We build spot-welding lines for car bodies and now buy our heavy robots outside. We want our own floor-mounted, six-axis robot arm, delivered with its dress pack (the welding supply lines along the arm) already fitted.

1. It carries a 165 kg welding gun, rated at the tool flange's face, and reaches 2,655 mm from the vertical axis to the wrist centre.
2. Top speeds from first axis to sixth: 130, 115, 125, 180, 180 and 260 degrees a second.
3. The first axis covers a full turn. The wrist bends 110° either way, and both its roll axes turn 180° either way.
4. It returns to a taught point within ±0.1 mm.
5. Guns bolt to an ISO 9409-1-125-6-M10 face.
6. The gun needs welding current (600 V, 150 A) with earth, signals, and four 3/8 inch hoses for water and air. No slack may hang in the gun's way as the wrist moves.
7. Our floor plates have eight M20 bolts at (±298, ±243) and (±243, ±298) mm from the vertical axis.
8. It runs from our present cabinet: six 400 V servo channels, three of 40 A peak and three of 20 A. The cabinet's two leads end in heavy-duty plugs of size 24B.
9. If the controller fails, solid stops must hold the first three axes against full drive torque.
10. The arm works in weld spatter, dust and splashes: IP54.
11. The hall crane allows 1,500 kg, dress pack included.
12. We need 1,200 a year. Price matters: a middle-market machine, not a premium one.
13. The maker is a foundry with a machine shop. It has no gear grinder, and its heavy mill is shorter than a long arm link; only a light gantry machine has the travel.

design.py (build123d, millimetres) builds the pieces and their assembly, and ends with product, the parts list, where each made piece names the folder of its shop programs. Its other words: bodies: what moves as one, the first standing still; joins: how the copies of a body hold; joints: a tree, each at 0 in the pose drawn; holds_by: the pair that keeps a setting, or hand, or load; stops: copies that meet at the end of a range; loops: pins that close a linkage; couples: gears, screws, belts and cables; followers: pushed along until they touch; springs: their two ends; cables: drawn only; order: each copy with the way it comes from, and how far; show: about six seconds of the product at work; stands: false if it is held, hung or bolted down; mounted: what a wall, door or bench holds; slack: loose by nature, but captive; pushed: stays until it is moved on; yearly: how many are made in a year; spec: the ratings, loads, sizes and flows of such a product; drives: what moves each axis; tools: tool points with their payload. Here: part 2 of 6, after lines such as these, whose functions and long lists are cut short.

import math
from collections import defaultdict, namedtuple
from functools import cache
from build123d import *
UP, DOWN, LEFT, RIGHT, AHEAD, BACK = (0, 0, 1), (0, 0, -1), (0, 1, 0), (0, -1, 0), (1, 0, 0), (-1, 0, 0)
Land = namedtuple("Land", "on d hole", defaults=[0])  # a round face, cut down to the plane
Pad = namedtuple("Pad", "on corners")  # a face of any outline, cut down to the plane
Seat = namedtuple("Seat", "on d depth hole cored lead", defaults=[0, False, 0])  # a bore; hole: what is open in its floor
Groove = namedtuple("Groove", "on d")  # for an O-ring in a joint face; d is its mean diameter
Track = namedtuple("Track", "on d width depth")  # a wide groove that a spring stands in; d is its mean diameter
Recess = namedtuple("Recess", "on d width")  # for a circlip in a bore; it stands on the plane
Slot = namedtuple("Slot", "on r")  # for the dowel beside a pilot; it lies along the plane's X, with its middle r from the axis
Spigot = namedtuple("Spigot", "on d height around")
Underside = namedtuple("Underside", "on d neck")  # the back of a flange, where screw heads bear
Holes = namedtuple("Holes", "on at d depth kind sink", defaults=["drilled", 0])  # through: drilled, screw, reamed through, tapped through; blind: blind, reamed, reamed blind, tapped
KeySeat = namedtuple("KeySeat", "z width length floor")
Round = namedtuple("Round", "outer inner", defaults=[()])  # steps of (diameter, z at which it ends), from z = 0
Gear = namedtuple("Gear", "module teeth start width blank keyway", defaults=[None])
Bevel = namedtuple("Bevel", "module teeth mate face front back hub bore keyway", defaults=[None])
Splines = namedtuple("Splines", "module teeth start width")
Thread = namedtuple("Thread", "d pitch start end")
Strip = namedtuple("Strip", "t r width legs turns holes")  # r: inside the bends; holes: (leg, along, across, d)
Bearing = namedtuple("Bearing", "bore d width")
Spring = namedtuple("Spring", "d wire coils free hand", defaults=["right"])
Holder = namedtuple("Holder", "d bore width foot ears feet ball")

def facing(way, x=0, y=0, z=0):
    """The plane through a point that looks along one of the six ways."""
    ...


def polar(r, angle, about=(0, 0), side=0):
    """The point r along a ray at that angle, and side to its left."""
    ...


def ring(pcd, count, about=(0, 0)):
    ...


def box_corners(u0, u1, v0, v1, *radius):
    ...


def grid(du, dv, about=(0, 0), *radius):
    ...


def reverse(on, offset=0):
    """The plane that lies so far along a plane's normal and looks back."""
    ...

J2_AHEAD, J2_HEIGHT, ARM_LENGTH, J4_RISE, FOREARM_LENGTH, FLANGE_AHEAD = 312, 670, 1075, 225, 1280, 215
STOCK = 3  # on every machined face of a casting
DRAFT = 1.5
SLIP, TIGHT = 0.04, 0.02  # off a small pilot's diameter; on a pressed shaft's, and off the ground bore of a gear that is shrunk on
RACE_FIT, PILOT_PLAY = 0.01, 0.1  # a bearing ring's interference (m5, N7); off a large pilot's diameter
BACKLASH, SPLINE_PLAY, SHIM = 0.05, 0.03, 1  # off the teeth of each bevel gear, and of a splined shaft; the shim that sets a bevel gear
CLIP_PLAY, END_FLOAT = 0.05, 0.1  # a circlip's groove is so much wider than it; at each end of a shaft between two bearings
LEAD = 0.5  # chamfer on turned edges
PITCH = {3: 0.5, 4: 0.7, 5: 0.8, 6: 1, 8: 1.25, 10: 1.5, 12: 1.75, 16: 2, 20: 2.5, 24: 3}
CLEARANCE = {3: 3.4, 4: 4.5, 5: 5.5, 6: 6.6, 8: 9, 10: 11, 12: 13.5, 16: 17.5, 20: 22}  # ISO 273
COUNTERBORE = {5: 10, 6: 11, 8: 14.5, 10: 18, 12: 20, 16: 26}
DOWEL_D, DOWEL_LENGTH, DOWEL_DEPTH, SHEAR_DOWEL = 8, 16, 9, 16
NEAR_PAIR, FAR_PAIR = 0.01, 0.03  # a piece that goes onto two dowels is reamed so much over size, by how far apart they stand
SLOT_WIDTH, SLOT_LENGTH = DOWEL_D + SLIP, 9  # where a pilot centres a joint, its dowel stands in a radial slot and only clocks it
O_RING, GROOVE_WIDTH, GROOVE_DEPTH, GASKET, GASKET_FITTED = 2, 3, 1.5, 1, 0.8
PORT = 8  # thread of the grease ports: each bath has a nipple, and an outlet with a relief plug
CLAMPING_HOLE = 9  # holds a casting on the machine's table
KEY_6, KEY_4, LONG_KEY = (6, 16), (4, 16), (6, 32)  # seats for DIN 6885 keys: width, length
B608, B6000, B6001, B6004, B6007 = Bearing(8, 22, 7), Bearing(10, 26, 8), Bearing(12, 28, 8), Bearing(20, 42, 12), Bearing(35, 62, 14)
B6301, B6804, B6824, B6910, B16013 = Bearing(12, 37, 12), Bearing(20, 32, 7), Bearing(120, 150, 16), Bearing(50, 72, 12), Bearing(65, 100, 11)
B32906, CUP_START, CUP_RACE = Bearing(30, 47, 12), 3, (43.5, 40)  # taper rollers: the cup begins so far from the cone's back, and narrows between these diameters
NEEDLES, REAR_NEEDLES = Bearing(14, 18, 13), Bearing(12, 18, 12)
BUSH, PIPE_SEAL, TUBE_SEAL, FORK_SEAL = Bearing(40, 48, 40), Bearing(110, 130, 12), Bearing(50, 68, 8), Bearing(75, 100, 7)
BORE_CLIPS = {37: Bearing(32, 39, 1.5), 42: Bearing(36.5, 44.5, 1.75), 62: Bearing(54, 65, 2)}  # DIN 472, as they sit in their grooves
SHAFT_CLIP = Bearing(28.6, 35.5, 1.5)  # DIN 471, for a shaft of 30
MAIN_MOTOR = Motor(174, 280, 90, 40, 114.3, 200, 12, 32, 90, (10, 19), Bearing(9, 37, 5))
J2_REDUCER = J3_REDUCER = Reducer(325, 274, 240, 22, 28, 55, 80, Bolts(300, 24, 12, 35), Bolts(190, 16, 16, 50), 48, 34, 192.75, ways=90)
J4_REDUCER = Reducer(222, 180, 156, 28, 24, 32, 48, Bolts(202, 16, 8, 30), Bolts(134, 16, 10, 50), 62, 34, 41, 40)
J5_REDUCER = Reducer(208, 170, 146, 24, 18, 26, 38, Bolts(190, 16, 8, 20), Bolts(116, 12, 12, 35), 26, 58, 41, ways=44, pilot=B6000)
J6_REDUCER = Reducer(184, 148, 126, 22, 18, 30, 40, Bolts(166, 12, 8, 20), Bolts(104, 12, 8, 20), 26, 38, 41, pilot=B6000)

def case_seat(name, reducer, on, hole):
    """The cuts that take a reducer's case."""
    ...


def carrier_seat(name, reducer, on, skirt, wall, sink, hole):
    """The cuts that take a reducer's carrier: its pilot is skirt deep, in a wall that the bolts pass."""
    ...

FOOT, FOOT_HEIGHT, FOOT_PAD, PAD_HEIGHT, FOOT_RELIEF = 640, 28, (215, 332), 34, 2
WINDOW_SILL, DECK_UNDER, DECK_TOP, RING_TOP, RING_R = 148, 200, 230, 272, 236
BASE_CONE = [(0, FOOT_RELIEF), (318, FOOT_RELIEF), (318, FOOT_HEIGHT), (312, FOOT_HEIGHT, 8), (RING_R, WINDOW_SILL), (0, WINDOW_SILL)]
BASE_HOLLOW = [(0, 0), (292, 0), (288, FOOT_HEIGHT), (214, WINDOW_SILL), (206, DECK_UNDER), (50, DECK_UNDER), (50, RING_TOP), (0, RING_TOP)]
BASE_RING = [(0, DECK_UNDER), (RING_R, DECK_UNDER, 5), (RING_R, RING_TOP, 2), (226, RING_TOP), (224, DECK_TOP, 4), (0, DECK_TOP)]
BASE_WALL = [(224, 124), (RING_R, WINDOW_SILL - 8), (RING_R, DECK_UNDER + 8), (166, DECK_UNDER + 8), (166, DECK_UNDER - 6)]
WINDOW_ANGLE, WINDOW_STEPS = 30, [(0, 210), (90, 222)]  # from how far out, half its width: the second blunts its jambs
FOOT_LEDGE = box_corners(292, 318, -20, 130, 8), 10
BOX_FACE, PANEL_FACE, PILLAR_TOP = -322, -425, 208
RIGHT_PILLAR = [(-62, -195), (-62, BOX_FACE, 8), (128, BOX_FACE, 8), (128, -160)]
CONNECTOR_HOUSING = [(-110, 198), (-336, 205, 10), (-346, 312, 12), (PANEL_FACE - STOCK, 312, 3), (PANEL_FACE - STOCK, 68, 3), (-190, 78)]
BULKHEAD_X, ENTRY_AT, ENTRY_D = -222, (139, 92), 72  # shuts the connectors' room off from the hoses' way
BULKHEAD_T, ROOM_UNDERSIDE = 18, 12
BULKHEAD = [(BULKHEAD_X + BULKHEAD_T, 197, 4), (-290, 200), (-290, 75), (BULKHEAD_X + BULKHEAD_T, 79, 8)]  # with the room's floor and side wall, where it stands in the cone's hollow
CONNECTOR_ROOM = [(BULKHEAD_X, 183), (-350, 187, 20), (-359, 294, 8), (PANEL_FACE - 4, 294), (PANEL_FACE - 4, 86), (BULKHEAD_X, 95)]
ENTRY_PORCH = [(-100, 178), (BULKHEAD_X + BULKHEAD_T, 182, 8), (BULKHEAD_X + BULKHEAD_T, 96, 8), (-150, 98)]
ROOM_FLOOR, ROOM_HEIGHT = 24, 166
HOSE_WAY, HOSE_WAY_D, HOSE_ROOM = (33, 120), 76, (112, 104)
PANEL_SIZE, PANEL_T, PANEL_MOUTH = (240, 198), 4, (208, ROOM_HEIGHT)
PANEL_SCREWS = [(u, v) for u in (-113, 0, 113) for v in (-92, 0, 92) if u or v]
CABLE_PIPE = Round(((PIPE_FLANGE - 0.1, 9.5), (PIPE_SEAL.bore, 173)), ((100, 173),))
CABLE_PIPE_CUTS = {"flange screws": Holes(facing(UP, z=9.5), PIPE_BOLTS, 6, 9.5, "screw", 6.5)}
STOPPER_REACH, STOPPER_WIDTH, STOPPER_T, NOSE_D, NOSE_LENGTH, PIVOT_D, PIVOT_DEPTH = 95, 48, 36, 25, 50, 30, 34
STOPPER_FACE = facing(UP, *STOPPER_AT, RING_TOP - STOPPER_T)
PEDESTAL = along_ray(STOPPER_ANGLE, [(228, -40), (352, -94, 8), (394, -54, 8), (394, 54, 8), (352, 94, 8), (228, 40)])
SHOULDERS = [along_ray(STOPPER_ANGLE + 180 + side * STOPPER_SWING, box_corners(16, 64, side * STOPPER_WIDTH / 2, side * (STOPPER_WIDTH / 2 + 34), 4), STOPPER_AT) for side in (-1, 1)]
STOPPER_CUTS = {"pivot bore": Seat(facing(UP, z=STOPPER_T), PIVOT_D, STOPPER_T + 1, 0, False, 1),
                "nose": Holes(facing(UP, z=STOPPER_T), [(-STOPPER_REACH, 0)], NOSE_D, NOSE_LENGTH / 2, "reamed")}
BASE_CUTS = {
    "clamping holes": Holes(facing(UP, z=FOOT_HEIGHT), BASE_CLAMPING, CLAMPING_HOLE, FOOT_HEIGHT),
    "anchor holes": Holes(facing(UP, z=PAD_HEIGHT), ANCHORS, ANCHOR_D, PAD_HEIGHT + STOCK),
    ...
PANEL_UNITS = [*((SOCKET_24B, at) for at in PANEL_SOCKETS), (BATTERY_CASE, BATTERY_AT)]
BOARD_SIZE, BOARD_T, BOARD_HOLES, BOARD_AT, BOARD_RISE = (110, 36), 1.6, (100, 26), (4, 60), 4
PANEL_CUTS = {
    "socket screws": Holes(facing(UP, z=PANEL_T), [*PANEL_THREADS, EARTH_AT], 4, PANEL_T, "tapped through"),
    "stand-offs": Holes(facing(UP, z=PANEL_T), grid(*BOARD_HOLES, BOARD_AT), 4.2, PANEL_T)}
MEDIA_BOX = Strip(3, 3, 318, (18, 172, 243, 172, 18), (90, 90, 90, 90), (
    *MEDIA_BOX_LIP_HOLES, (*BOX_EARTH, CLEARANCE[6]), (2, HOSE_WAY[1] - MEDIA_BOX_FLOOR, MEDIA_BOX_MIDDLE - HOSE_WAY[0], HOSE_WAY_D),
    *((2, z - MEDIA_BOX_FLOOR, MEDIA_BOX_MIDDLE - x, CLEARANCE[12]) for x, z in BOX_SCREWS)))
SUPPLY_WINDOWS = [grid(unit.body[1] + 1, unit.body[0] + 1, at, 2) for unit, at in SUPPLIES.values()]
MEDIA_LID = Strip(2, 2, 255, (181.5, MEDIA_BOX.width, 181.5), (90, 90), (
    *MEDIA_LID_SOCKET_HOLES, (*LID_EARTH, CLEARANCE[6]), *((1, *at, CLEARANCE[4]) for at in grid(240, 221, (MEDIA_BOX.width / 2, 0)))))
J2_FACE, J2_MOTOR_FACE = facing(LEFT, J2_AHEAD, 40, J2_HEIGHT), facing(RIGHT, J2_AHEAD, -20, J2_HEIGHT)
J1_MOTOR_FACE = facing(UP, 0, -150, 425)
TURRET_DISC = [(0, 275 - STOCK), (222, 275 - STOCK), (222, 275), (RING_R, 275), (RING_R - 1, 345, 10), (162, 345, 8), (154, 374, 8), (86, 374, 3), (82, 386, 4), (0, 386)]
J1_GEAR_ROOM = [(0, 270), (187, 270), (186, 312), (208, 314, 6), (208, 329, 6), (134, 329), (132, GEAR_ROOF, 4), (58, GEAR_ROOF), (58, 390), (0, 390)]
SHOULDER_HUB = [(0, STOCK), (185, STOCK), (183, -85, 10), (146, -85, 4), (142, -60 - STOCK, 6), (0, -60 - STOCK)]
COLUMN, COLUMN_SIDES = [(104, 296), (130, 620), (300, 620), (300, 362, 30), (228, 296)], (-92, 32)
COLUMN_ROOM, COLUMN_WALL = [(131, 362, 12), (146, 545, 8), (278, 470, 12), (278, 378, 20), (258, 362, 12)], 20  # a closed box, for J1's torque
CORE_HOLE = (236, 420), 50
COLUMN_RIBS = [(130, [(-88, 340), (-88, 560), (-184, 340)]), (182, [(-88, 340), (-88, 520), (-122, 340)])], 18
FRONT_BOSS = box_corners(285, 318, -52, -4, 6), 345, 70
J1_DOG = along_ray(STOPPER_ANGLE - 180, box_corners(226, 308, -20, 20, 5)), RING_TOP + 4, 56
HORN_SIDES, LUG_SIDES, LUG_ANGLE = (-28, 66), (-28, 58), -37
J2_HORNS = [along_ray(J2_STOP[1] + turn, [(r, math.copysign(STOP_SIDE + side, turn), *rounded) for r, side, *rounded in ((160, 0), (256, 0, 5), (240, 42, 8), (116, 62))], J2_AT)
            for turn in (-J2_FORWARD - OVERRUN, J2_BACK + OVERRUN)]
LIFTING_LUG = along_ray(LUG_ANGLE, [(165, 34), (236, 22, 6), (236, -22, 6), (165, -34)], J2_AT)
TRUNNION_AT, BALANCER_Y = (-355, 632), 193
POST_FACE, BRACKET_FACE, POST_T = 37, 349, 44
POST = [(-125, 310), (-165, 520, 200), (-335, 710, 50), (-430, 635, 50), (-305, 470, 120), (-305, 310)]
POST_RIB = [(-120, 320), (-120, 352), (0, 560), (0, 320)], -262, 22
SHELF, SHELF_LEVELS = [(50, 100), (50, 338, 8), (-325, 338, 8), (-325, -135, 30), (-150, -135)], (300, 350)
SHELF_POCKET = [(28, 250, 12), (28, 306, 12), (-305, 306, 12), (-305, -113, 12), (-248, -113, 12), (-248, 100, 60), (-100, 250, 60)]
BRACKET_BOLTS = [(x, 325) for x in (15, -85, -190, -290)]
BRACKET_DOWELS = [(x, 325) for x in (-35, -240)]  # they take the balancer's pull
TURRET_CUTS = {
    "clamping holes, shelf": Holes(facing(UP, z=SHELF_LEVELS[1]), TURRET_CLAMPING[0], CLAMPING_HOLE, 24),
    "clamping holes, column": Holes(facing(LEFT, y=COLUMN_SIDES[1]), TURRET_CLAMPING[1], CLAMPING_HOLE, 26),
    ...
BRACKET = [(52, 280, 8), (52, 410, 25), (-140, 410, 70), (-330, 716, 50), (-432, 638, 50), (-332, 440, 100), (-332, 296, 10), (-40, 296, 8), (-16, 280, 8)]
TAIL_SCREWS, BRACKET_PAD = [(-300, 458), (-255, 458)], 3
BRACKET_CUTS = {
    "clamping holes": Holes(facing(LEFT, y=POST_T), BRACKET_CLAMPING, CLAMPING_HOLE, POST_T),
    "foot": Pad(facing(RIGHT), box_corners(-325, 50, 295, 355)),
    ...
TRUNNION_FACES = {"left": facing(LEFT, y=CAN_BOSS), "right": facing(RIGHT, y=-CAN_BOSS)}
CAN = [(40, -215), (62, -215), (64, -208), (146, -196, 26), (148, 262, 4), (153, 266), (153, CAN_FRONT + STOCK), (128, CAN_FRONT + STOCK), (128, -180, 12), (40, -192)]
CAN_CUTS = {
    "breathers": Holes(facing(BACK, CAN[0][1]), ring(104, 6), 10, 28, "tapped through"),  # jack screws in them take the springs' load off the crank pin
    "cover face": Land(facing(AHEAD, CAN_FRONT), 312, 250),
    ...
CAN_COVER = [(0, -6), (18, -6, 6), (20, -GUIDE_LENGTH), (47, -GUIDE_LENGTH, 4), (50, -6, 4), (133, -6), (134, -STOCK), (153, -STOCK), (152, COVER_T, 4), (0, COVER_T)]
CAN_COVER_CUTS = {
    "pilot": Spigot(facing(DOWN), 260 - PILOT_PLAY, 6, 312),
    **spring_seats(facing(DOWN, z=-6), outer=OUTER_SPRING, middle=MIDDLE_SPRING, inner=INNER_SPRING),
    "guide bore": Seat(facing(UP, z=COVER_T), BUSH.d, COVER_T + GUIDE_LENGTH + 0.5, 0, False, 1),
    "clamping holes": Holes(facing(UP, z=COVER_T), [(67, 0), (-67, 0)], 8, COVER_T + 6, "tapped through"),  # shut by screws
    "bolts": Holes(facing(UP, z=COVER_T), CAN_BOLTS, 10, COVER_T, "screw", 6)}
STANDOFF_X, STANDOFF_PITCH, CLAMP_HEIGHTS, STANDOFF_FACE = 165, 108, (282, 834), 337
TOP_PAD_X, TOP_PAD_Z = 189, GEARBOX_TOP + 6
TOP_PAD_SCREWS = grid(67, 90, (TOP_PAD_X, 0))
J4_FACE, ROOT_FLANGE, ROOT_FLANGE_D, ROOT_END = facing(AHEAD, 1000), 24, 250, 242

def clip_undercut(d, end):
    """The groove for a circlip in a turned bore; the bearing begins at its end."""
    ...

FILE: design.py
# The steady bush lifts the J6 tube's whirling speed from 3000 rpm to over 10000. It rides on that tube between two pressed collars, 0.25 clear of the J5 tube's
# drawn bore; two O-rings, squeezed 13 to 27% over that bore's scatter, centre it and keep it from turning.
STEADY_Z, STEADY_LENGTH, STEADY_RING, STEADY_GROOVES, STEADY_LEAD = 525, 25, Bearing(22.6, 25.6, 2.2), (4, 18.8), 1
STEADY_BUSH = Round((*(step for z in STEADY_GROOVES for step in ((24.5, z), (STEADY_RING.bore, z + STEADY_RING.width))), (24.5, STEADY_LENGTH)), ((20.06, STEADY_LENGTH),))
STEADY_COLLAR = Round(((23, 6),), ((20 - TIGHT, 6),))
STEADY_COLLARS_Z = STEADY_Z - LEAD - STEADY_COLLAR.outer[0][1], STEADY_Z + STEADY_LENGTH + LEAD
J6_TUBE = Round(((20 + RACE_FIT, 946),), ((10, 946),))
J4_TUBE_KEYS = [KeySeat(11, *KEY_6, 21.5), KeySeat(765, *LONG_KEY, 21.5)]  # the reducer's input gear slides on the long key
J5_TUBE_KEYS, J6_TUBE_KEYS = [KeySeat(11, *KEY_6, 14)], [KeySeat(18, *KEY_6, 6.7)]
# Involute splines centre and drive the tubes' front ends; their flanks bear under 15 MPa at peak. They have a gear's 20 degree teeth
# The J6 tube is caught between the 6804's shoulder and the mitre shaft's end, which stands 1 ahead of it and turns with it.
J5_SPLINE, J6_SPLINE = Splines(1, 27, 118, 27), Splines(0.5, 22, 144, 22)
BEVEL_PINION, BEVEL_WHEEL = Bevel(2.25, 18, 36, 10, 33, 51, 34, NEEDLES.d), Bevel(2.25, 36, 18, 10, 24, 41, 36, 20 - TIGHT, (6, 12.8))
MITRE_GEAR = Bevel(2.25, 18, 18, 8, 16, 29, 21, 12 - TIGHT, (4, 7.8))
# The bevel pinion is cut on its shaft, whose steps count from the cone's apex. Two taper roller bearings carry it back to back: 6 kN at most, of their 24 kN static rating.
PINION_BEARINGS = BEVEL_PINION.back + SHIM, 102  # the backs of their cones
PINION_CLIP = PINION_BEARINGS[1] + SHIM
PINION_SHAFT = Round(((B32906.bore + RACE_FIT, PINION_CLIP), (SHAFT_CLIP.bore, PINION_CLIP + SHAFT_CLIP.width + CLIP_PLAY), (29.7, 107), (24.4, J5_SPLINE.start), (29, 145)),
                     ((NEEDLES.d, 47), (17.75, 133), (REAR_NEEDLES.d - RACE_FIT, 145)))
# The mitre shaft's front needles run under the pinion's teeth, 22 behind its own mesh: J6's peak of 1.26 kN moves that mesh 0.04, and tilts the needles 4.5 arcmin (rated: 1.8).
CLIP_Z, E_CLIP = 132, Bearing(10, 20, 1.2)  # DIN 6799, behind a thrust washer; the mitre is pressed on until the shaft has 0.1 of float
MITRE_SHAFT = Round(((12 + RACE_FIT, 17.2), (NEEDLES.bore - RACE_FIT, 30.5), (17, 115), (11.98, CLIP_Z), (E_CLIP.bore, CLIP_Z + E_CLIP.width + CLIP_PLAY), (11.98, 137),
                     (9.7, J6_SPLINE.start), (11.98, J6_SPLINE.start + J6_SPLINE.width)))
MITRE_SHAFT_KEYS = [KeySeat(6.5, *KEY_4, 3.5)]
# The mitre's thrust runs on needles, an AXK 1226 between two AS 1226 washers (ISO 3031); the three are drawn as one ring
THRUST_WASHER, MITRE_WASHER = Bearing(12.2, 24, 2.95), Bearing(12.1, 26, BEVEL_PINION.front - MITRE_GEAR.back - 0.05)
# Shims and spacers are chosen at assembly, to set each bevel mesh to 0.1 of backlash and the taper rollers to 0.02 of float.
IDLER_SHIM, WHEEL_SHIM, PINION_SHIM, MITRE_SPACER = Bearing(12.1, 17, SHIM), Bearing(20.1, 26, SHIM), Bearing(30.1, 37, SHIM), Bearing(12.1, 18, 2)
IDLER_Y = 74
# The cross shaft is located in the wrist body and floats in the side cover. The forces of its two meshes add on its 6301: 2.5 kN at J6's peak,
# of its 4.2 kN static rating, and 1.0 kN rated, for 11500 hours. The outer mitre slides on over its key, and a nut clamps it with the spacers and the bearing.
# A sleeve brings the nut to the tail: the thread lies beside the 608, and the shaft is plain where its two meshes bend it most.
# The nut is set with thread locker at 8 N m: 3.5 kN, half of what the inner mitre's fit holds.
CROSS_THREAD, MITRE_SLEEVE_LENGTH = Thread(12, 1, 76, 87), 37
MITRE_SLEEVE = Round(((MITRE_SPACER.d, MITRE_SLEEVE_LENGTH),), ((MITRE_SPACER.bore, MITRE_SLEEVE_LENGTH),))
CROSS_SHAFT = Round(((12 + RACE_FIT, 27), (MITRE_GEAR.bore - RACE_FIT, CROSS_THREAD.end), (B608.bore + RACE_FIT / 2, CROSS_THREAD.end + B608.width)))  # k5 in the 608
CROSS_SHAFT_KEYS = [KeySeat(6.5, *KEY_4, 3.5), KeySeat(35.5, *KEY_4, 3.5)]
CROSS_BEARING_Y = MITRE_GEAR.back + MITRE_SPACER.width
IDLER_SHAFT, IDLER_SHAFT_KEYS = Round(((12 + RACE_FIT, 22), (15, 88), (12 + RACE_FIT, 115))), [KeySeat(6.5, *KEY_4, 3.5), KeySeat(107, *KEY_4, 3.5)]
IDLER_PINION = Gear(2, 24, 6, 12, Round(((28, 6), (52, 18)), ((12 - TIGHT, 18),)), (4, 7.8))
J6_GEAR = Gear(2, 50, 0, 12, Round(((104, 12), (32, 15)), ((20 - TIGHT, 15),)), (6, 12.8))

# ---------------------------------------------------------------- wrist; its origin is the wrist centre
J4_ON_WRIST, J5_FACE, J6_FACE = facing(AHEAD, J4_FACE.origin.X - FOREARM_LENGTH), facing(RIGHT, y=-82), facing(AHEAD, 157)
WRIST_REAR, WRIST_HEADS, WRIST_LEFT, NECK_BORE = -254, -197, 35, -165
NECK_BEARING, NECK_SHOULDER = CUP_START - PINION_BEARINGS[1], -CUP_START - PINION_BEARINGS[0]
SLEEVE_LENGTH = NECK_BEARING - J4_ON_WRIST.origin.X - J4_REDUCER.out - 0.1
BEARING_SLEEVE, CUP_SPACER = (Round(((B32906.d - 0.1, length),), ((43, length),))
                              for length in (SLEEVE_LENGTH, PINION_BEARINGS[1] - PINION_BEARINGS[0] - 2 * B32906.width))
# The bevel wheel runs on a 6004 in the input plate (3.4 kN at J5's peak, of its 5 kN static rating) and on the pilot bearing in the reducer's carrier.
PLATE_SEAT, PLATE_DEPTH, PLATE_SCREWS = J5_FACE.offset(-J5_REDUCER.back - 1), 10, ring(126, 4)
INPUT_PLATE = Round(((140 - PILOT_PLAY, PLATE_DEPTH + 1), (56, 19)), ((B6004.d - RACE_FIT, 16), (38, 19)))
INPUT_PLATE_GROOVE = clip_undercut(B6004.d, INPUT_PLATE.inner[0][1] - B6004.width)
INPUT_PLATE_CUTS = {"screws": Holes(facing(DOWN), PLATE_SCREWS, 5, PLATE_DEPTH + 1, "screw", 6),
                    "grease holes": Holes(facing(DOWN), ring(84, 12), CLAMPING_HOLE, PLATE_DEPTH + 1)}
WHEEL_KEY = KeySeat((BEVEL_WHEEL.back - BEVEL_WHEEL.front) / 2 - J5_REDUCER.stub, *KEY_6, 6.5)
# The fork is the hand's second support: with J5 at 90 degrees J4's peak puts 14 kN on its 16013, of 19 kN static rating. A lip seal shuts the hand's bath outside that bearing.
FORK_BOSS, FORK_BEARING_Y, JOURNAL_FLOOR = WRIST_LEFT + 1, 44, 48
JOURNAL_END = FORK_BEARING_Y + B16013.width
WRIST_NECK = [(0, WRIST_REAR - STOCK), (98, WRIST_REAR - STOCK), (98, -226, 5), (86, -222, 3), (84, WRIST_HEADS + STOCK), (55, WRIST_HEADS + STOCK), (50, -165, 40), (52, -30), (0, -30)]
NECK_ROOM = [(0, -260), (75, -260), (74, -235), (51, -235), (49, -212, 6), (42, -206, 6), (40, NECK_BORE), (20, -140), (20, -30), (0, -30)]
WRIST_HUB = [(0, STOCK), (104, STOCK), (104, -32, 8), (64, -52, 10), (62, -119, 5), (42, -119), (41, -129), (37, -129), (36, -140), (0, -140)]
BEVEL_ROOM = [(0, 5), (82, 5), (81, -22), (66, -22), (49, -42, 10), (48, -72), (40, -109, 6), (12, -109), (13, -132), (22, -132), (23, -141), (0, -141)]
WRIST_BODY_CUTS = {
    "rear rim": Land(facing(BACK, WRIST_REAR), 204, 146),
    "J4 case room": Seat(facing(BACK, WRIST_REAR), 184, 8, 146),
    **carrier_seat("J4", J4_REDUCER, J4_ON_WRIST, 14, 35, 0, 98),
    "bolt heads": Underside(facing(AHEAD, WRIST_HEADS), 198, 113),
    "pinion way": Seat(facing(BACK, NECK_SHOULDER), 45, 25, 40),
    "sleeve way": Seat(facing(BACK, NECK_BORE), B32906.d + 0.4, NECK_BEARING - NECK_BORE, 40, True),
    "pinion bearings": Seat(facing(BACK, NECK_BEARING), B32906.d - RACE_FIT, NECK_SHOULDER - NECK_BEARING, 40, True),
    **case_seat("J5", J5_REDUCER, J5_FACE, 126),
    "plate seat": Seat(PLATE_SEAT, INPUT_PLATE.outer[0][0] + PILOT_PLAY, PLATE_DEPTH, 108, False, 0.5),
    "plate screws": Holes(PLATE_SEAT.offset(-PLATE_DEPTH), PLATE_SCREWS, 5, 8.5, "tapped"),
    "fork bearing": Spigot(facing(LEFT, y=FORK_BEARING_Y), B16013.bore + RACE_FIT, B16013.width, 92),
    "seal track": Spigot(facing(LEFT, y=WRIST_LEFT), FORK_SEAL.bore, FORK_BEARING_Y - WRIST_LEFT, 128),
    "journal end": Land(facing(LEFT, y=JOURNAL_END), 76, 44),
    "mitre room": Seat(facing(LEFT, y=JOURNAL_END), 52, JOURNAL_END - JOURNAL_FLOOR),
    "cross shaft way": Seat(facing(LEFT, y=JOURNAL_FLOOR), BORE_CLIPS[B6301.d].bore, 23, 24),
    "cross shaft bearing": Seat(facing(LEFT, y=JOURNAL_FLOOR), B6301.d - RACE_FIT, JOURNAL_FLOOR - CROSS_BEARING_Y, BORE_CLIPS[B6301.d].bore, False, 0.5),
    "circlip groove": Recess(facing(LEFT, y=CROSS_BEARING_Y + B6301.width), BORE_CLIPS[B6301.d].d, BORE_CLIPS[B6301.d].width + CLIP_PLAY),
    "grease inlet": Holes(facing(UP, 0, -8, 68), [(0, 0)], PORT, 22, "tapped through")}
FORK_INSIDE, FORK_OUTSIDE, FORK_FLOOR, CHEEK_FACE = 38, 103, 56, -104
FORK = [(-70, -62, 45), (152, -62, 8), (152, 62, 8), (-70, 62, 45)]
FORK_ROOM, IDLER_WINDOW = box_corners(-45, 134, -42, 42, 12), box_corners(114, 134, -31, 31, 4)
DRUM_BACK, DRUM_FLOOR = 109, 117  # J6's gear runs between a 6000 in a boss of this wall and the pilot bearing in the reducer's carrier: 0.8 kN at peak, of 2 kN static rating
TILTING_DRUM = [(0, DRUM_BACK - 9), (20, DRUM_BACK - 9, 4), (23, DRUM_BACK, 3), (60, DRUM_BACK, 6), (94, 134, 6), (94, 157 + STOCK), (0, 157 + STOCK)]
J6_GEAR_ROOM = [(0, DRUM_FLOOR), (55, DRUM_FLOOR), (57, 133), (70, 133), (71, 165), (0, 165)]
CHEEK_LUG, CHEEK_PITCH = box_corners(110, 154, -57, 57, 8), 28
CHEEK_BOLTS = [(126, (k - 1.5) * CHEEK_PITCH) for k in range(4)]  # on a dry face; they carry J5's torque by friction, and so keep it off the fork bearing
CHEEK_DOWELS = [(144, side * CHEEK_PITCH) for side in (-1, 1)]  # they bring the fork bearing into line with the reducer
SIDE_COVER, SIDE_COVER_T, SIDE_COVER_EDGE = [(-67, -59, 42), (146, -59, 16), (146, 59, 16), (-67, 59, 42)], 9, 2
SIDE_COVER_SCREWS = [(x, z) for x in (-22, 52, 126) for z in (-51, 51)]
SIDE_COVER_DOWELS, IDLER_BLOCK_DOWELS = [(15, -51), (15, 51)], [(80, -23), (80, 23)]
IDLER_BLOCK, IDLER_BLOCK_SCREWS = (MITRE_GEAR.back + SHIM, 112, 2 * (IDLER_Y - FORK_FLOOR), 64), grid(42, 46, (80, 0))  # from x, to x, thick, high
TILTING_CUTS = {
    **case_seat("J6", J6_REDUCER, J6_FACE, 138),
    "gear bearing": Seat(facing(AHEAD, DRUM_FLOOR), B6000.d + TIGHT, B6000.width + END_FLOAT, 0, False, 0.5),
    "bearing relief": Seat(facing(AHEAD, DRUM_FLOOR - B6000.width), 22, 2),
    "cover face": Pad(facing(LEFT, y=FORK_OUTSIDE), box_corners(-78, 160, -70, 70)),
    "block seat": Pad(facing(LEFT, y=FORK_FLOOR), box_corners(-38, 132, -40, 40)),
    "cover screws": Holes(facing(LEFT, y=FORK_OUTSIDE), SIDE_COVER_SCREWS, 5, 10, "tapped"),
    "block screws": Holes(facing(LEFT, y=FORK_FLOOR), IDLER_BLOCK_SCREWS, 6, 10, "tapped"),
    "cover dowels": Holes(facing(LEFT, y=FORK_OUTSIDE), SIDE_COVER_DOWELS, DOWEL_D, DOWEL_DEPTH, "reamed"),
    "block dowels": Holes(facing(LEFT, y=FORK_FLOOR), IDLER_BLOCK_DOWELS, DOWEL_D, DOWEL_DEPTH, "reamed"),
    "grease outlet": Holes(facing(BACK, DRUM_BACK), [(0, -38)], PORT, 8, "tapped through"),
    "seal face": Land(facing(RIGHT, y=FORK_BOSS), 120, 60),
    "fork bearing": Seat(facing(RIGHT, y=FORK_BOSS), B16013.d + SLIP, FORK_FLOOR + STOCK + 1 - FORK_BOSS, 94, True, 1),  # also the seal's seat; the outer ring floats along it
    "cheek face": Pad(facing(RIGHT, y=CHEEK_FACE), box_corners(104, 160, -62, 62)),
    "cheek dowels": Holes(facing(RIGHT, y=CHEEK_FACE), CHEEK_DOWELS, DOWEL_D, DOWEL_DEPTH, "reamed"),
    "cheek bolts": Holes(facing(RIGHT, y=CHEEK_FACE), CHEEK_BOLTS, 16, 24, "tapped")}
SIDE_COVER_CUTS = {
    "screws": Holes(facing(UP, z=SIDE_COVER_T), SIDE_COVER_SCREWS, 5, SIDE_COVER_T, "screw", 5.5),
    "grease inlet": Holes(facing(UP, z=SIDE_COVER_T), [(-30, 0)], PORT, SIDE_COVER_T, "tapped through"),
    "dowels": Holes(facing(DOWN), SIDE_COVER_DOWELS, DOWEL_D, SIDE_COVER_T, "reamed through"),
    "cross shaft bearing": Seat(facing(DOWN), B608.d + TIGHT, B608.width, 0, False, 0.5)}
IDLER_BLOCK_CUTS = {
    "dowels": Holes(facing(RIGHT, y=-IDLER_BLOCK[2] / 2), IDLER_BLOCK_DOWELS, DOWEL_D + NEAR_PAIR, DOWEL_DEPTH, "reamed"),
    "front way": Seat(facing(AHEAD, IDLER_BLOCK[1]), 24, 43),
    "rear way": Seat(facing(BACK, IDLER_BLOCK[0]), 24, 43),
    "front bearing": Seat(facing(AHEAD, IDLER_BLOCK[1]), B6001.d - RACE_FIT, B6001.width, 24, False, 0.5),
    "rear bearing": Seat(facing(BACK, IDLER_BLOCK[0]), B6001.d - RACE_FIT, B6001.width, 24, False, 0.5),
    "screws": Holes(facing(LEFT, y=IDLER_BLOCK[2] / 2), IDLER_BLOCK_SCREWS, 6, IDLER_BLOCK[2], "screw", 4)}
CHEEK_DISC = [(0, 22 - STOCK), (107, 22 - STOCK), (106, 52, 4), (88, 68, 6), (42, 68), (38, 60), (0, 60)]
CHEEK_SOCKET = [(0, 15), (71, 15), (69, 35), (40, 35), (37, 44), (0, 44)]
CHEEK_TAIL, CHEEK_TAIL_T = [(55, -84), (154, -50, 10), (154, 50, 10), (55, 84)], 28
CHEEK_CUTS = {
    "grease outlets": Holes(J5_FACE.offset(60), [(22, 0), (-22, 0)], PORT, 16, "tapped through"),
    "inner face": Pad(facing(LEFT, y=CHEEK_FACE), box_corners(-112, 160, -112, 112)),
    "J5 case room": Seat(facing(LEFT, y=CHEEK_FACE), 174, 6, 136),
    **carrier_seat("J5", J5_REDUCER, J5_FACE, 10, 30, 13, 74),
    "lug dowels": Holes(facing(LEFT, y=CHEEK_FACE), CHEEK_DOWELS, DOWEL_D + NEAR_PAIR, DOWEL_DEPTH, "reamed"),
    "lug bolts": Holes(facing(RIGHT, y=CHEEK_FACE - CHEEK_TAIL_T), CHEEK_BOLTS, 16, CHEEK_TAIL_T, "screw", 3)}
FLANGE_D, FLANGE_BORE, FLANGE_T = 160, 80, 23  # ISO 9409-1-125-6-M10: rim 160 h8, bore 80 H7; its screws may go 17 deep
TOOL_FLANGE = Round(((FLANGE_D, FLANGE_T),), ((J6_REDUCER.carrier, 5), (FLANGE_BORE, FLANGE_T)))
TOOL_FLANGE_CUTS = {
    "carrier bolts": Holes(facing(UP, z=FLANGE_T), ring(*J6_REDUCER.out_bolts[:2]), J6_REDUCER.out_bolts.d, FLANGE_T - 5, "screw", 11),
    "tool screws": Holes(facing(UP, z=FLANGE_T), ring(125, 6), 10, FLANGE_T, "tapped through"),
    "tool dowel": Holes(facing(UP, z=FLANGE_T), [(62.5, 0)], 10, 10, "reamed"),
    "carrier dowel": Slot(facing(DOWN, z=5), J6_REDUCER.out_bolts.pcd / 2)}

# ---------------------------------------------------------------- dress pack
CONDUIT_D = 84  # corrugated conduit of nominal bore 70
CLAMP, COLLAR = Holder(112, CONDUIT_D + 1, 42, 66, 126, 24, False), Holder(142, 116, 56, 80, 152, 38, True)
HOLDER_EAR, HOLDER_EAR_WIDTH, HOLDER_FOOT_WIDTH = 12, 22, 40
SLEEVE, PROTECTOR = (COLLAR.bore + 0.4, 68), (112, 36)  # diameter, length
GUIDE_BALL = COLLAR.bore - 0.4
GUIDE_SLEEVE = GUIDE_BALL, COLLAR.width, math.sqrt(GUIDE_BALL ** 2 - COLLAR.width ** 2) / 2, CONDUIT_D / 2 + 2, 4  # diameter, length, radii of rim and bore, flare
STANDOFF = Round(((20, 107),), ((11, 107),))
PLATE_T, CLAMP_REACH = 8, 77
CLAMP_PLATE = [(16, -72, 10), (16, 72, 10), (-16, 72, 10), (-16, 24, 8), (-CLAMP_REACH - 28, 24, 6), (-CLAMP_REACH - 28, -24, 6), (-16, -24, 8), (-16, -72, 10)]
CLAMP_PLATE_HOLES = [*((0, side * STANDOFF_PITCH / 2, CLEARANCE[10]) for side in (-1, 1)), *((-CLAMP_REACH, side * CLAMP.feet / 2, CLEARANCE[6]) for side in (-1, 1))]
TAIL_HOLDER_AT = (-436, 458)
TAIL_PLATE = box_corners(-32, 196, -22, 22, 8)
TAIL_PLATE_HOLES = [*((x - TAIL_HOLDER_AT[0], 0, CLEARANCE[8]) for x, _ in TAIL_SCREWS), *((side * COLLAR.feet / 2, 0, CLEARANCE[6]) for side in (-1, 1))]

# Retractor; its origin is on top of its bracket, and it leans forward.
RAIL_LEAN, RAIL_ENDS, RAIL_WIDTH, RAIL_T = 3, (-390, 245), 168, 15
RAIL_X, RAIL_Y, RAIL_RISE, RAIL_BRACKET = 246, -24, 82, (90, 120, 65)
BRACKET_MIDDLE = TOP_PAD_X - RAIL_X, -RAIL_Y
RAIL_BOLTS = grid(30, 24, (BRACKET_MIDDLE[0], 0))

RAIL_BRACKET_CUTS = {"bolts": Holes(facing(UP, -RAIL_X, -RAIL_Y, RAIL_BRACKET[2] - RAIL_RISE), TOP_PAD_SCREWS, 10, RAIL_BRACKET[2], "screw", 22)}
BEARER_T, BEARER_ENDS, BEARER_SCREWS = 25, (-263, BRACKET_MIDDLE[0] + RAIL_BRACKET[0] / 2), [(-245, -20), (-245, 68)]  # it carries the rail's rear half
RAIL_SEAT_CUTS = {"rail screws": Holes(facing(UP, z=-BEARER_T), RAIL_BOLTS, 8, 22, "tapped")}
BEARER_CUTS = {"screws": Holes(facing(UP), [*RAIL_BOLTS, *BEARER_SCREWS], 8, BEARER_T, "screw")}
GUIDE_D, GUIDE_SPAN, GUIDE_Z, COLLAR_SEAT, STROKE = 16, 84, 20, 50, 250
BLOCK_SECTION = [(-74, 0), (74, 0), (74, 18), (54, 38), (24, 38, 8), (24, COLLAR_SEAT), (-24, COLLAR_SEAT), (-24, 38, 8), (-54, 38), (-74, 18)]
BALL_BUSH = Bearing(GUIDE_D, 24, 30)  # two to a guide: the conduit pulls 110 above them, and would jam a plain slide
BLOCK_LENGTH, CARRIAGE_LIFT = 2 * BALL_BUSH.width + 6, 1
REAR_BLOCK_LENGTH = 20
GUIDES = [(side * GUIDE_SPAN / 2, GUIDE_Z) for side in (-1, 1)]
GUIDE_SEAT = 12
GUIDE_LENGTH_FREE = RAIL_ENDS[1] - RAIL_ENDS[0] - BLOCK_LENGTH - REAR_BLOCK_LENGTH
RETURN_SPRING, RETURN_LENGTH = Spring(22, 2, 80, 720), GUIDE_LENGTH_FREE - BLOCK_LENGTH
COLLAR_FEET = [(side * COLLAR.feet / 2, 0) for side in (-1, 1)]
BLOCK_FEET = [(0, -62), (0, 62)]
FRONT_BLOCK_X, REAR_BLOCK_X = RAIL_ENDS[1] - BLOCK_LENGTH / 2, RAIL_ENDS[0] + REAR_BLOCK_LENGTH / 2
CARRIAGE_X = RAIL_ENDS[0] + REAR_BLOCK_LENGTH + BLOCK_LENGTH / 2
FRONT_BLOCK_CUTS = {
    "guide seats": Holes(facing(BACK, -BLOCK_LENGTH / 2), GUIDES, GUIDE_D, GUIDE_SEAT, "reamed"),
    "collar screws": Holes(facing(DOWN), COLLAR_FEET, 6, COLLAR_SEAT, "screw", 10),
    "feet": Holes(facing(DOWN), BLOCK_FEET, 8, 13, "tapped")}
REAR_BLOCK_CUTS = {"guide seats": Holes(facing(AHEAD, REAR_BLOCK_LENGTH / 2), GUIDES, GUIDE_D, GUIDE_SEAT, "reamed"), "feet": FRONT_BLOCK_CUTS["feet"]}
CARRIAGE_CUTS = {
    "guide bores": Holes(facing(BACK, -BLOCK_LENGTH / 2), GUIDES, GUIDE_D + 1, BLOCK_LENGTH),
    **{f"bush seat {k + 1}": Seat(facing(BACK, -BLOCK_LENGTH / 2, *at), BALL_BUSH.d, 2 * BALL_BUSH.width, GUIDE_D + 1, False, 0.5) for k, at in enumerate(GUIDES)},
    "collar screws": FRONT_BLOCK_CUTS["collar screws"]}
SHELL_LENGTH, SHELL_SCREWS = RAIL_ENDS[1] - RAIL_ENDS[0], (-260, 0, 260)
RAIL_MIDDLE = sum(RAIL_ENDS) / 2
RAIL_SHELL = Strip(2, 2, SHELL_LENGTH, (34, 29, 34), (45, 45), tuple((0, RAIL_T / 2, across, CLEARANCE[5]) for across in SHELL_SCREWS))
OUTRIGGER_X, OUTRIGGER_SCREWS, OUTRIGGER_START = -305, (45, -45), 70
# The conduit's loop rolls forward by half the stroke; its fixed leg is so much longer than the collar's sleeve, and the bend keeps its radius to the stop pin.
LOOP_R = 222
LOOP_CENTRE = OUTRIGGER_X - SLEEVE[1] / 2 - STROKE / 2, -LOOP_R
OUTRIGGER = Strip(10, 12, 80, (372, 96, 70), (45, -45), (
    *((0, OUTRIGGER_START - y, 0, CLEARANCE[8]) for y in OUTRIGGER_SCREWS), *((2, 48, x, CLEARANCE[6]) for x, _ in COLLAR_FEET)))
ELBOW_COLLAR_AT = (115, 84)
ELBOW_COLLAR_FEET = [(ELBOW_COLLAR_AT[0], ELBOW_COLLAR_AT[1] + u) for u, _ in COLLAR_FEET]
TRAY_SCREWS = [(165, -62), (115, -62), (115, 30)]
WELD_SOCKET_AT, SIGNAL_BOX_AT = (205, -335), (135, -265)
TRAY = [(135, -40, 20), (135, 116, 8), (95, 116, 8), (95, -375, 12), (240, -375, 12), (240, -230, 12), (185, -110, 30), (185, -40, 8)]
UNIT_FEET = [(0, -26), (0, 26)]
TRAY_HOLES = [*((*at, CLEARANCE[8]) for at in TRAY_SCREWS), *((*at, CLEARANCE[6]) for at in ELBOW_COLLAR_FEET),
              *((x + u, y + v, CLEARANCE[6]) for x, y in (WELD_SOCKET_AT, SIGNAL_BOX_AT) for u, v in UNIT_FEET)]
STOP_PIN_X = CARRIAGE_X + BLOCK_LENGTH / 2 + STROKE + DOWEL_D / 2
RAIL_CUTS = {
    "block screws": Holes(facing(DOWN), [(x, y) for x in (REAR_BLOCK_X, FRONT_BLOCK_X) for _, y in BLOCK_FEET], 8, RAIL_T, "screw"),
    "bracket screws": Holes(facing(UP, z=RAIL_T), RAIL_BOLTS, 8, RAIL_T, "screw", 8.5),
    "outrigger, bearer and tray screws": Holes(facing(UP, z=RAIL_T), [*((OUTRIGGER_X, y) for y in OUTRIGGER_SCREWS), *BEARER_SCREWS, *TRAY_SCREWS], 8, RAIL_T, "tapped through"),
    "room for the collar's screw": Holes(facing(UP, z=RAIL_T), ELBOW_COLLAR_FEET[:1], 12, RAIL_T),
    "stop pin": Holes(facing(UP, z=RAIL_T), [(STOP_PIN_X, 0)], DOWEL_D, 8, "reamed"),
    "left shell screws": Holes(facing(LEFT, y=RAIL_WIDTH / 2), [(RAIL_MIDDLE + x, RAIL_T / 2) for x in SHELL_SCREWS], 5, 10, "tapped"),
    "right shell screws": Holes(facing(RIGHT, y=-RAIL_WIDTH / 2), [(RAIL_MIDDLE + x, RAIL_T / 2) for x in SHELL_SCREWS], 5, 10, "tapped")}

# Flange clamp and stalk; the clamp is drawn flat, with the stalk toward -X and the slit toward -Y.
FLANGE_CLAMP_D, FLANGE_CLAMP_T, FLANGE_CLAMP_X, CLAMP_TAIL, SLIT = 192, 21, 186, 175, 4  # it leaves 8 of the flange's rim to the tool
FLANGE_CLAMP_TAIL = [(-60, 74), (-128, 22, 70), (-CLAMP_TAIL, 20), (-CLAMP_TAIL, -20), (-128, -22, 70), (-60, -74)]
FLANGE_CLAMP_EARS = box_corners(-24, 24, -116, -85, 3)
STALK_D, STALK_SPIGOT, STALK_STUD, CROSS_PIN = 25, 14, 36, Bearing(3, 5, 20)  # the pin takes the conduit's twist
FLANGE_CLAMP_CUTS = {
    "flange bore": Seat(facing(UP, z=FLANGE_CLAMP_T), FLANGE_D, FLANGE_CLAMP_T + 0.3),
    "stalk": Holes(facing(BACK, -CLAMP_TAIL), [(0, FLANGE_CLAMP_T / 2)], STALK_SPIGOT, STALK_STUD + 1, "blind"),
    "cross pin": Holes(facing(UP, z=FLANGE_CLAMP_T), [(STALK_STUD / 2 - CLAMP_TAIL, 0)], CROSS_PIN.d, FLANGE_CLAMP_T, "reamed through"),
    "pinch screw": Holes(facing(AHEAD, 24), [(-106, FLANGE_CLAMP_T / 2)], 8, 24 - SLIT / 2, "screw"),
    "pinch thread": Holes(facing(BACK, -24), [(-106, FLANGE_CLAMP_T / 2)], 8, 24 - SLIT / 2, "tapped through")}
STALK = Round(((STALK_SPIGOT - SLIP, STALK_STUD), (STALK_D, STALK_STUD + 145)))
STALK_CUTS = {"cross pin": Holes(facing(LEFT, y=STALK_SPIGOT / 2), [(0, STALK_STUD / 2)], CROSS_PIN.d, STALK_SPIGOT, "reamed through")}
WRIST_COLLAR_Y, STALK_CLAMP = -272, (56, 44, 82)
STALK_PINCH = [(-13, -26), (13, -26)]
STALK_CLAMP_CUTS = {
    "stalk bore": Holes(facing(LEFT, y=STALK_CLAMP[1] / 2), [(0, 0)], STALK_D, STALK_CLAMP[1], "reamed through"),
    "collar screws": Holes(facing(UP, z=STALK_CLAMP[2] / 2), COLLAR_FEET, 6, STALK_CLAMP[2] / 2, "screw"),
    "collar screws, lower half": Holes(facing(DOWN, z=-STALK_CLAMP[2] / 2), COLLAR_FEET, 6, STALK_CLAMP[2] / 2, "screw"),
    "pinch screws": Holes(facing(AHEAD, STALK_CLAMP[0] / 2), STALK_PINCH, 6, (STALK_CLAMP[0] - SLIT) / 2, "screw"),
    "pinch threads": Holes(facing(BACK, -STALK_CLAMP[0] / 2), STALK_PINCH, 6, (STALK_CLAMP[0] - SLIT) / 2, "tapped through")}


# ================================================================ features
LOW, HIGH = (Align.CENTER, Align.CENTER, Align.MIN), (Align.CENTER, Align.CENTER, Align.MAX)
CUT = Mode.SUBTRACT


def outline(corners):
    """A sketch through corners, rounded where they give a radius."""
    if sum(a[0] * b[1] - a[1] * b[0] for a, b in zip(corners, [*corners[1:], corners[0]])) < 0:
        corners = corners[::-1]
    with BuildSketch() as shape:
        Polygon(*[corner[:2] for corner in corners], align=None)
        for u, v, radius in (corner for corner in corners if len(corner) == 3):
            fillet(shape.vertices().sort_by_distance((u, v, 0))[0], radius)
    return shape.sketch


def turned(profile, on=Plane.XY, mode=Mode.ADD):
    """Revolves a profile of (radius, height) about a plane's normal."""
    revolve(on.location * (Plane.XZ * outline(profile)), Axis(on.origin, on.z_dir), mode=mode)


def slab(corners, on, height, edge=0, draft=0, mode=Mode.ADD):
    """Extrudes an outline from a plane; edge rounds the rims of both ends."""
    with BuildPart() as block:
        extrude(outline(corners), height, taper=draft)
        if edge:
            ends = block.faces().filter_by(Plane.XY)
            fillet(ends.edges(), edge)
    add(on.location * block.part, mode=mode)


def disc(on, d, height, draft=0, mode=Mode.ADD):
    """A round boss or pocket that stands on a plane and narrows by its draft."""
    with Locations(on):
        if draft:
            Cone(d / 2, d / 2 - height * math.tan(math.radians(draft)), height, align=LOW, mode=mode)
        else:
            Cylinder(d / 2, height, align=LOW, mode=mode)


def sleeve(inner, outer, z0, z1, mode=Mode.ADD):
    """A ring about Z between two diameters and two heights."""
    turned(box_corners(inner / 2, outer / 2, z0, z1), mode=mode)


def spot(on, u, v):
    """The plane moved to (u, v), which count along the piece's own axes whichever way the plane looks."""
    return Plane(on.origin + on.x_dir * u + Vector(*map(abs, on.y_dir)) * v, x_dir=on.x_dir, z_dir=on.z_dir)


def pad_corners(pad):
    """A pad's corners in its plane's own coordinates."""
    return [tuple(pad.on.to_local_coords(spot(pad.on, u, v).origin))[:2] for u, v in pad.corners]


def pilot(holes):
    """The drill for a kind of hole: its diameter, and how deep its full diameter goes."""
    if holes.kind.startswith("tapped"):
        return holes.d - PITCH[holes.d], holes.depth + 2 * PITCH[holes.d]
    if holes.kind.startswith("reamed"):
        return round(holes.d, 1) - 0.25, holes.depth + (holes.kind != "reamed blind")
    return CLEARANCE[holes.d] if holes.kind == "screw" else holes.d, holes.depth


def waste(cut):
    """The solids that one cut takes away. Threads are plain at the major diameter, and blind holes end in the drill's point."""
    with BuildPart(mode=Mode.PRIVATE) as tool:
        if isinstance(cut, Holes):
            core, floor = pilot(cut)
            r = (core if cut.kind == "screw" else cut.d) / 2
            mouth = [(r, -cut.sink), (COUNTERBORE[cut.d] / 2, -cut.sink), (COUNTERBORE[cut.d] / 2, 0)] if cut.sink else [(r, 0)]
            point = [(0, -floor - 0.3 * core), (core / 2, -floor), (core / 2, -cut.depth)]
            turned([*{"tapped": point, "reamed": point, "blind": point[:1], "reamed blind": point[:1]}.get(cut.kind, [(0, -cut.depth)]), (r, -cut.depth), *mouth, (0, 0)])
        elif isinstance(cut, Land):
            Cylinder(cut.d / 2, STOCK + 1, align=LOW)
        elif isinstance(cut, Pad):
            extrude(outline([(u, v, 10) for u, v in pad_corners(cut)]), STOCK + 1)
        elif isinstance(cut, Spigot):
            r = cut.d / 2
            turned([(r, 0), (cut.around / 2, 0), (cut.around / 2, cut.height + 1), (r - LEAD - 1, cut.height + 1), (r, cut.height - LEAD)])
        elif isinstance(cut, Groove):
            sleeve(cut.d - GROOVE_WIDTH, cut.d + GROOVE_WIDTH, -GROOVE_DEPTH, 0)
        elif isinstance(cut, Track):
            sleeve(cut.d - cut.width, cut.d + cut.width, -cut.depth, 0)
        elif isinstance(cut, Recess):
            Cylinder(cut.d / 2, cut.width, align=LOW)
        elif isinstance(cut, Slot):
            with BuildSketch(facing(DOWN, cut.r, z=-LEAD)) as slot:
                SlotOverall(SLOT_LENGTH, SLOT_WIDTH)
            extrude(slot.sketch, DOWEL_DEPTH - LEAD)
            extrude(slot.sketch, LEAD, UP, taper=-45)
        elif isinstance(cut, Underside):
            sleeve(cut.neck, cut.d, 0, 2 * STOCK)
        else:
            r = cut.d / 2
            turned([(0, -cut.depth), (r, -cut.depth), *([(r, -cut.lead)] if cut.lead else []), (r + cut.lead, 0), (0, 0)])
    return [spot(cut.on, *at).location * tool.part for at in (cut.at if isinstance(cut, Holes) else [(0, 0)])]


def machine(cuts):
    """Takes a table of cuts off the piece that is being built."""
    add([solid for cut in cuts.values() for solid in waste(cut)], mode=CUT)


def drill(holes):
    add(waste(holes), mode=CUT)


def necks(steps):
    """Which steps of a shaft lie lower than both their neighbours."""
    return [k for k in range(1, len(steps) - 1) if steps[k - 1][0] > steps[k][0] < steps[k + 1][0]]


def stepped(steps, bore=False):
    """One side of a turned profile as (radius, z), with a lead-in on each edge that stands out."""
    points, start, way = [], 0, 1 if bore else -1
    for k, (d, end) in enumerate(steps):
        drops = [0 if n in necks(steps) and not bore else way * (steps[n][0] - d) / 2 if 0 <= n < len(steps) else 2 * LEAD for n in (k - 1, k + 1)]
        points += [(d / 2 + way * LEAD, start), (d / 2, start + LEAD)] if drops[0] > 1.5 * LEAD else [(d / 2, start)]
        points += [(d / 2, end - LEAD), (d / 2 + way * LEAD, end)] if drops[1] > 1.5 * LEAD else [(d / 2, end)]
        start = end
    return points


def turn(blank):
    inside = stepped(blank.inner, True) if blank.inner else [(0, 0), (0, blank.outer[-1][1])]
    turned(stepped(blank.outer) + inside[::-1])


def undercut(groove):
    sleeve(0, groove.d, groove.start, groove.start + groove.width, CUT)


def key_seats(seats):
    """Round-ended seats on the +X side of a shaft."""
    for seat in seats:
        with BuildSketch(facing(AHEAD, seat.floor, 0, seat.z)) as slot:
            SlotOverall(seat.length, seat.width, rotation=90)
        extrude(slot.sketch, 12, mode=CUT)


def keyway(width, top, z0, z1, mode=CUT):
    """A hub's keyway, or with Mode.ADD the key that comes in a bought unit's shaft."""
    slab(box_corners(0, top, -width / 2, width / 2), facing(UP, z=z0), z1 - z0, mode=mode)


def half_gap(module, teeth, backlash, r):
    """Half the angle between two 20 degree involute teeth, at a radius."""
    pitch, angle = module * teeth / 2, math.radians(20)
    roll = math.acos(min(pitch * math.cos(angle) / r, 1))
    return math.degrees((math.pi * module / 2 + backlash) / (2 * pitch) - math.tan(angle) + angle + math.tan(roll) - roll)


def spline_bore(spline):
    """The corners of a splined hole that takes a tooth on +X."""
    flank = [(r, 180 / spline.teeth - half_gap(spline.module, spline.teeth, 0, r)) for r in (spline.module * (spline.teeth / 2 + rise) for rise in (-1.1, -0.5, 0.25, 1.1))]
    return [polar(r, k * 360 / spline.teeth + side * half) for k in range(spline.teeth) for side in (-1, 1) for r, half in flank[::-side]]


def cut_teeth(gear, backlash):
    """The teeth of a spur gear or a splined shaft, with one on +X."""
    gap = tooth_gap(gear.module, gear.teeth, backlash)
    with BuildSketch(facing(UP, z=gear.start)) as gaps:
        with PolarLocations(0, gear.teeth, start_angle=180 / gear.teeth):
            add(gap)
    extrude(gaps.sketch, gear.width, mode=CUT)


def tooth_gap(module, teeth, backlash):
    """The gap between two teeth, centred on +X."""
    pitch = module * teeth / 2
    base, root, tip = pitch * math.cos(math.radians(20)), pitch - 1.25 * module, pitch + 1.15 * module

    def flank(r, side):
        return polar(r, side * half_gap(module, teeth, backlash, r))

    foot = max(base, root)
    with BuildSketch() as gap:
        with BuildLine():
            for side in (1, -1):
                for shares in ((0, 0.08, 0.3), (0.3, 0.6, 1)):
                    ThreePointArc(*(flank(foot + share * (tip - foot), side) for share in shares))
                if foot > root:
                    Line(flank(root, side), flank(foot, side))
            Line(flank(root, 1), flank(root, -1))
            Polyline(flank(tip, 1), (tip + module, 0), flank(tip, -1))
        make_face()
    return gap.sketch


def leg_planes(strip):
    """For each flat leg of a bent strip, the plane of its underside, with X along it from its start."""
    planes, here = [], Location()
    for length, angle in zip(strip.legs, (*strip.turns, 0)):
        planes.append(Plane(here))
        centre = strip.t + strip.r if angle > 0 else -strip.r
        here = here * Pos(length, 0, centre) * Rot(0, -angle, 0) * Pos(0, 0, -centre)
    return planes


def bent(strip):
    """A strip: its legs with their holes, and the bends between them."""
    for k, (on, length, angle) in enumerate(zip(leg_planes(strip), strip.legs, (*strip.turns, 0))):
        pierced(box_corners(0, length, -strip.width / 2, strip.width / 2), [hole[1:] for hole in strip.holes if hole[0] == k], strip.t, on)
        if angle:
            end = on.location * (facing(AHEAD, length) * outline(box_corners(-strip.width / 2, strip.width / 2, 0, strip.t)))
            centre = on.from_local_coords((length, 0, strip.t + strip.r if angle > 0 else -strip.r))
            revolve(end, Axis(centre, on.y_dir * -angle), abs(angle))


def pierced(shape, holes, t, on=Plane.XY):
    """A flat plate, round (a diameter) or through corners, with holes of (u, v, d)."""
    with BuildSketch(on) as flat:
        add(outline(shape)) if isinstance(shape, list) else Circle(shape / 2)
        for u, v, d in holes:
            with Locations((u, v)):
                Circle(d / 2, mode=CUT)
    extrude(flat.sketch, t)


# ================================================================ base
@cache
def base_casting():
    with BuildPart() as base:
        slab(grid(FOOT, FOOT, (0, 0), 30), facing(UP, z=FOOT_RELIEF), FOOT_HEIGHT - FOOT_RELIEF, draft=DRAFT)
        side = FOOT_PAD[1] - FOOT_PAD[0]
        for at in grid(sum(FOOT_PAD), sum(FOOT_PAD)):
            slab(grid(side, side, at, 26), facing(UP, z=FOOT_RELIEF), PAD_HEIGHT - FOOT_RELIEF, draft=DRAFT)
            slab(grid(side, side, at, 26), facing(DOWN, z=FOOT_RELIEF), FOOT_RELIEF + STOCK, draft=2 * DRAFT)
        turned(BASE_CONE)
        for pillar in (RIGHT_PILLAR, CONNECTOR_HOUSING):
            slab(pillar, facing(UP, z=FOOT_RELIEF), PILLAR_TOP - FOOT_RELIEF)
        turned(BASE_RING)
        turned(BASE_HOLLOW, mode=CUT)
        turned(BASE_WALL)
        slab(BULKHEAD, facing(UP, z=ROOM_UNDERSIDE), DECK_UNDER - ROOM_UNDERSIDE)
        for start, half in WINDOW_STEPS:
            slab(box_corners(-half, half, WINDOW_SILL, DECK_UNDER, 24), Plane(Rot(0, 0, WINDOW_ANGLE) * facing(AHEAD, start).location), RING_R + 10 - start, mode=CUT)
        slab(FOOT_LEDGE[0], facing(UP, z=FOOT_HEIGHT), FOOT_LEDGE[1])
        slab(PEDESTAL, facing(UP, z=DECK_UNDER), DECK_TOP - DECK_UNDER)
        disc(reverse(STOPPER_FACE, STOCK), STOPPER_WIDTH, 12)
        for shoulder in SHOULDERS:
            slab(shoulder, facing(UP, z=DECK_TOP), RING_TOP - DECK_TOP)
        slab(CONNECTOR_ROOM, facing(UP, z=ROOM_FLOOR), ROOM_HEIGHT, mode=CUT)
        slab(ENTRY_PORCH, facing(UP, z=ROOM_FLOOR), 150, mode=CUT)
        disc(facing(AHEAD, BULKHEAD_X, *ENTRY_AT), ENTRY_D, BULKHEAD_T + 2, mode=CUT)
        slab(grid(*HOSE_ROOM, HOSE_WAY, 10), facing(RIGHT, y=-150), 180, mode=CUT)
    return base.part


def make_base():
    with BuildPart() as base:
        add(base_casting())
        machine(BASE_CUTS)
    return base.part


def swing_stopper_outline():
    with BuildSketch() as lever:
        with Locations((-STOPPER_REACH / 2, 0)):
            SlotCenterToCenter(STOPPER_REACH, STOPPER_WIDTH)
    return lever.sketch


def make_swing_stopper():
    with BuildPart() as lever:
        extrude(swing_stopper_outline(), STOPPER_T)
        machine(STOPPER_CUTS)
    return lever.part


def make_cable_pipe():
    with BuildPart() as pipe:
        turn(CABLE_PIPE)
        machine(CABLE_PIPE_CUTS)
    return pipe.part


def make_connector_panel():
    """Its Z points into the base."""
    with BuildPart() as panel:
        pierced(grid(*PANEL_SIZE, (0, 0), 5), [(*at, CLEARANCE[6]) for at in PANEL_SCREWS], PANEL_T)
        machine(PANEL_CUTS)
        for unit, at in PANEL_UNITS:
            slab(grid(unit.body[0] + 1, unit.body[1] + 1, at, 2), Plane.XY, PANEL_T, mode=CUT)
    return panel.part


def make_battery_board():
    with BuildPart() as board:
        pierced(grid(*BOARD_SIZE), [(*at, 3.2) for at in grid(*BOARD_HOLES)], BOARD_T)
    return board.part


def make_media_box():
    with BuildPart() as box:
        bent(MEDIA_BOX)
    return box.part


def make_media_lid():
    with BuildPart() as lid:
        bent(MEDIA_LID)
        for window in SUPPLY_WINDOWS:
            slab(window, Plane.XY, MEDIA_LID.t, mode=CUT)
    return lid.part


# ================================================================ turret and balancer
def cored_seat(reducer, on, wall):
    """The pocket that is cast for a reducer's pilot, and the hole through to its motor."""
    disc(reverse(on, STOCK), reducer.body - 2 * STOCK, reducer.back + 1, DRAFT, CUT)
    disc(reverse(on), MAIN_MOTOR.pilot - 10, wall + STOCK, mode=CUT)


@cache
def turret_casting():
    with BuildPart() as turret:
        slab(COLUMN, facing(RIGHT, y=COLUMN_SIDES[1]), COLUMN_SIDES[1] - COLUMN_SIDES[0], edge=8)
        slab(COLUMN_ROOM, facing(RIGHT, y=COLUMN_SIDES[1] - 26), COLUMN_SIDES[1] - COLUMN_SIDES[0] - 26 - COLUMN_WALL, mode=CUT)
        disc(spot(facing(LEFT, y=COLUMN_SIDES[0]), *CORE_HOLE[0]), CORE_HOLE[1], COLUMN_WALL, mode=CUT)
        for x, rib in COLUMN_RIBS[0]:
            slab(rib, facing(AHEAD, x), COLUMN_RIBS[1])
        disc(reverse(J2_FACE, 20), 300, 200, mode=CUT)
        for horn, (right, left) in (*((horn, HORN_SIDES) for horn in J2_HORNS), (LIFTING_LUG, LUG_SIDES)):
            slab(horn, facing(RIGHT, y=left), left - right, edge=3)
        disc(J2_FACE.offset(-6), 2 * SHOULDER_HUB[1][0] + 10, 40, mode=CUT)
        turned(SHOULDER_HUB, J2_FACE)
        cored_seat(J2_REDUCER, J2_FACE, J2_FACE.origin.Y - J2_MOTOR_FACE.origin.Y)
        turned(TURRET_DISC)
        for corners, z, height in (FRONT_BOSS, J1_DOG):
            slab(corners, facing(UP, z=z), height, edge=3)
        slab(SHELF, facing(UP, z=SHELF_LEVELS[0]), SHELF_LEVELS[1] - SHELF_LEVELS[0], edge=4)
        slab(SHELF_POCKET, facing(UP, z=SHELF_LEVELS[0]), 26, mode=CUT)
        for x, z in BRACKET_BOLTS + BRACKET_DOWELS:
            disc(facing(RIGHT, x, BRACKET_FACE + STOCK, z), 40, 20)
        slab(POST, facing(RIGHT, y=POST_FACE - 3), POST_T - 3, edge=6)
        disc(reverse(TURRET_CUTS["post face"].on, STOCK), 78, 10)
        slab(POST_RIB[0], facing(AHEAD, POST_RIB[1]), POST_RIB[2], edge=4)
        boss = MAIN_MOTOR.flats + 6
        slab(grid(boss, boss, (0, 0), 24), reverse(J1_MOTOR_FACE, STOCK), 100)
        disc(reverse(J1_MOTOR_FACE, STOCK), MAIN_MOTOR.pilot - 10, 66, mode=CUT)
        slab(grid(132, 132, (0, 0), 30), reverse(J1_MOTOR_FACE, -30), 70, mode=CUT)  # the pinion's room
        turned(J1_GEAR_ROOM, mode=CUT)
    return turret.part


def make_turret():
    with BuildPart() as turret:
        add(turret_casting())
        machine(TURRET_CUTS)
    return turret.part


@cache
def balancer_bracket_casting():
    with BuildPart() as bracket:
        slab([(x, -z, *radius) for x, z, *radius in BRACKET], facing(LEFT, y=BRACKET_PAD), POST_T - BRACKET_PAD, draft=DRAFT)
        fillet(bracket.faces().sort_by(Axis.Y)[-1].edges(), 5)
        for (x, z), d in ((TRUNNION_AT, 78), *((at, 44) for at in BRACKET_BOLTS + BRACKET_DOWELS)):
            disc(facing(RIGHT, x, BRACKET_PAD, z), d, BRACKET_PAD + STOCK, 5)
    return bracket.part


def make_balancer_bracket():
    with BuildPart() as bracket:
        add(balancer_bracket_casting())
        machine(BRACKET_CUTS)
    return bracket.part


@cache
def balancer_can_casting():
    with BuildPart() as can:
        turned(CAN, facing(AHEAD))
        for on in TRUNNION_FACES.values():
            disc(on.offset(-16), 96, 16 + STOCK, 12)
    return can.part


def make_balancer_can():
    with BuildPart() as can:
        add(balancer_can_casting())
        machine(CAN_CUTS)
    return can.part


@cache
def balancer_cover_casting():
    with BuildPart() as cover:
        turned(CAN_COVER)
    return cover.part


def make_balancer_cover():
    with BuildPart() as cover:
        add(balancer_cover_casting())
        machine(CAN_COVER_CUTS)
    return cover.part
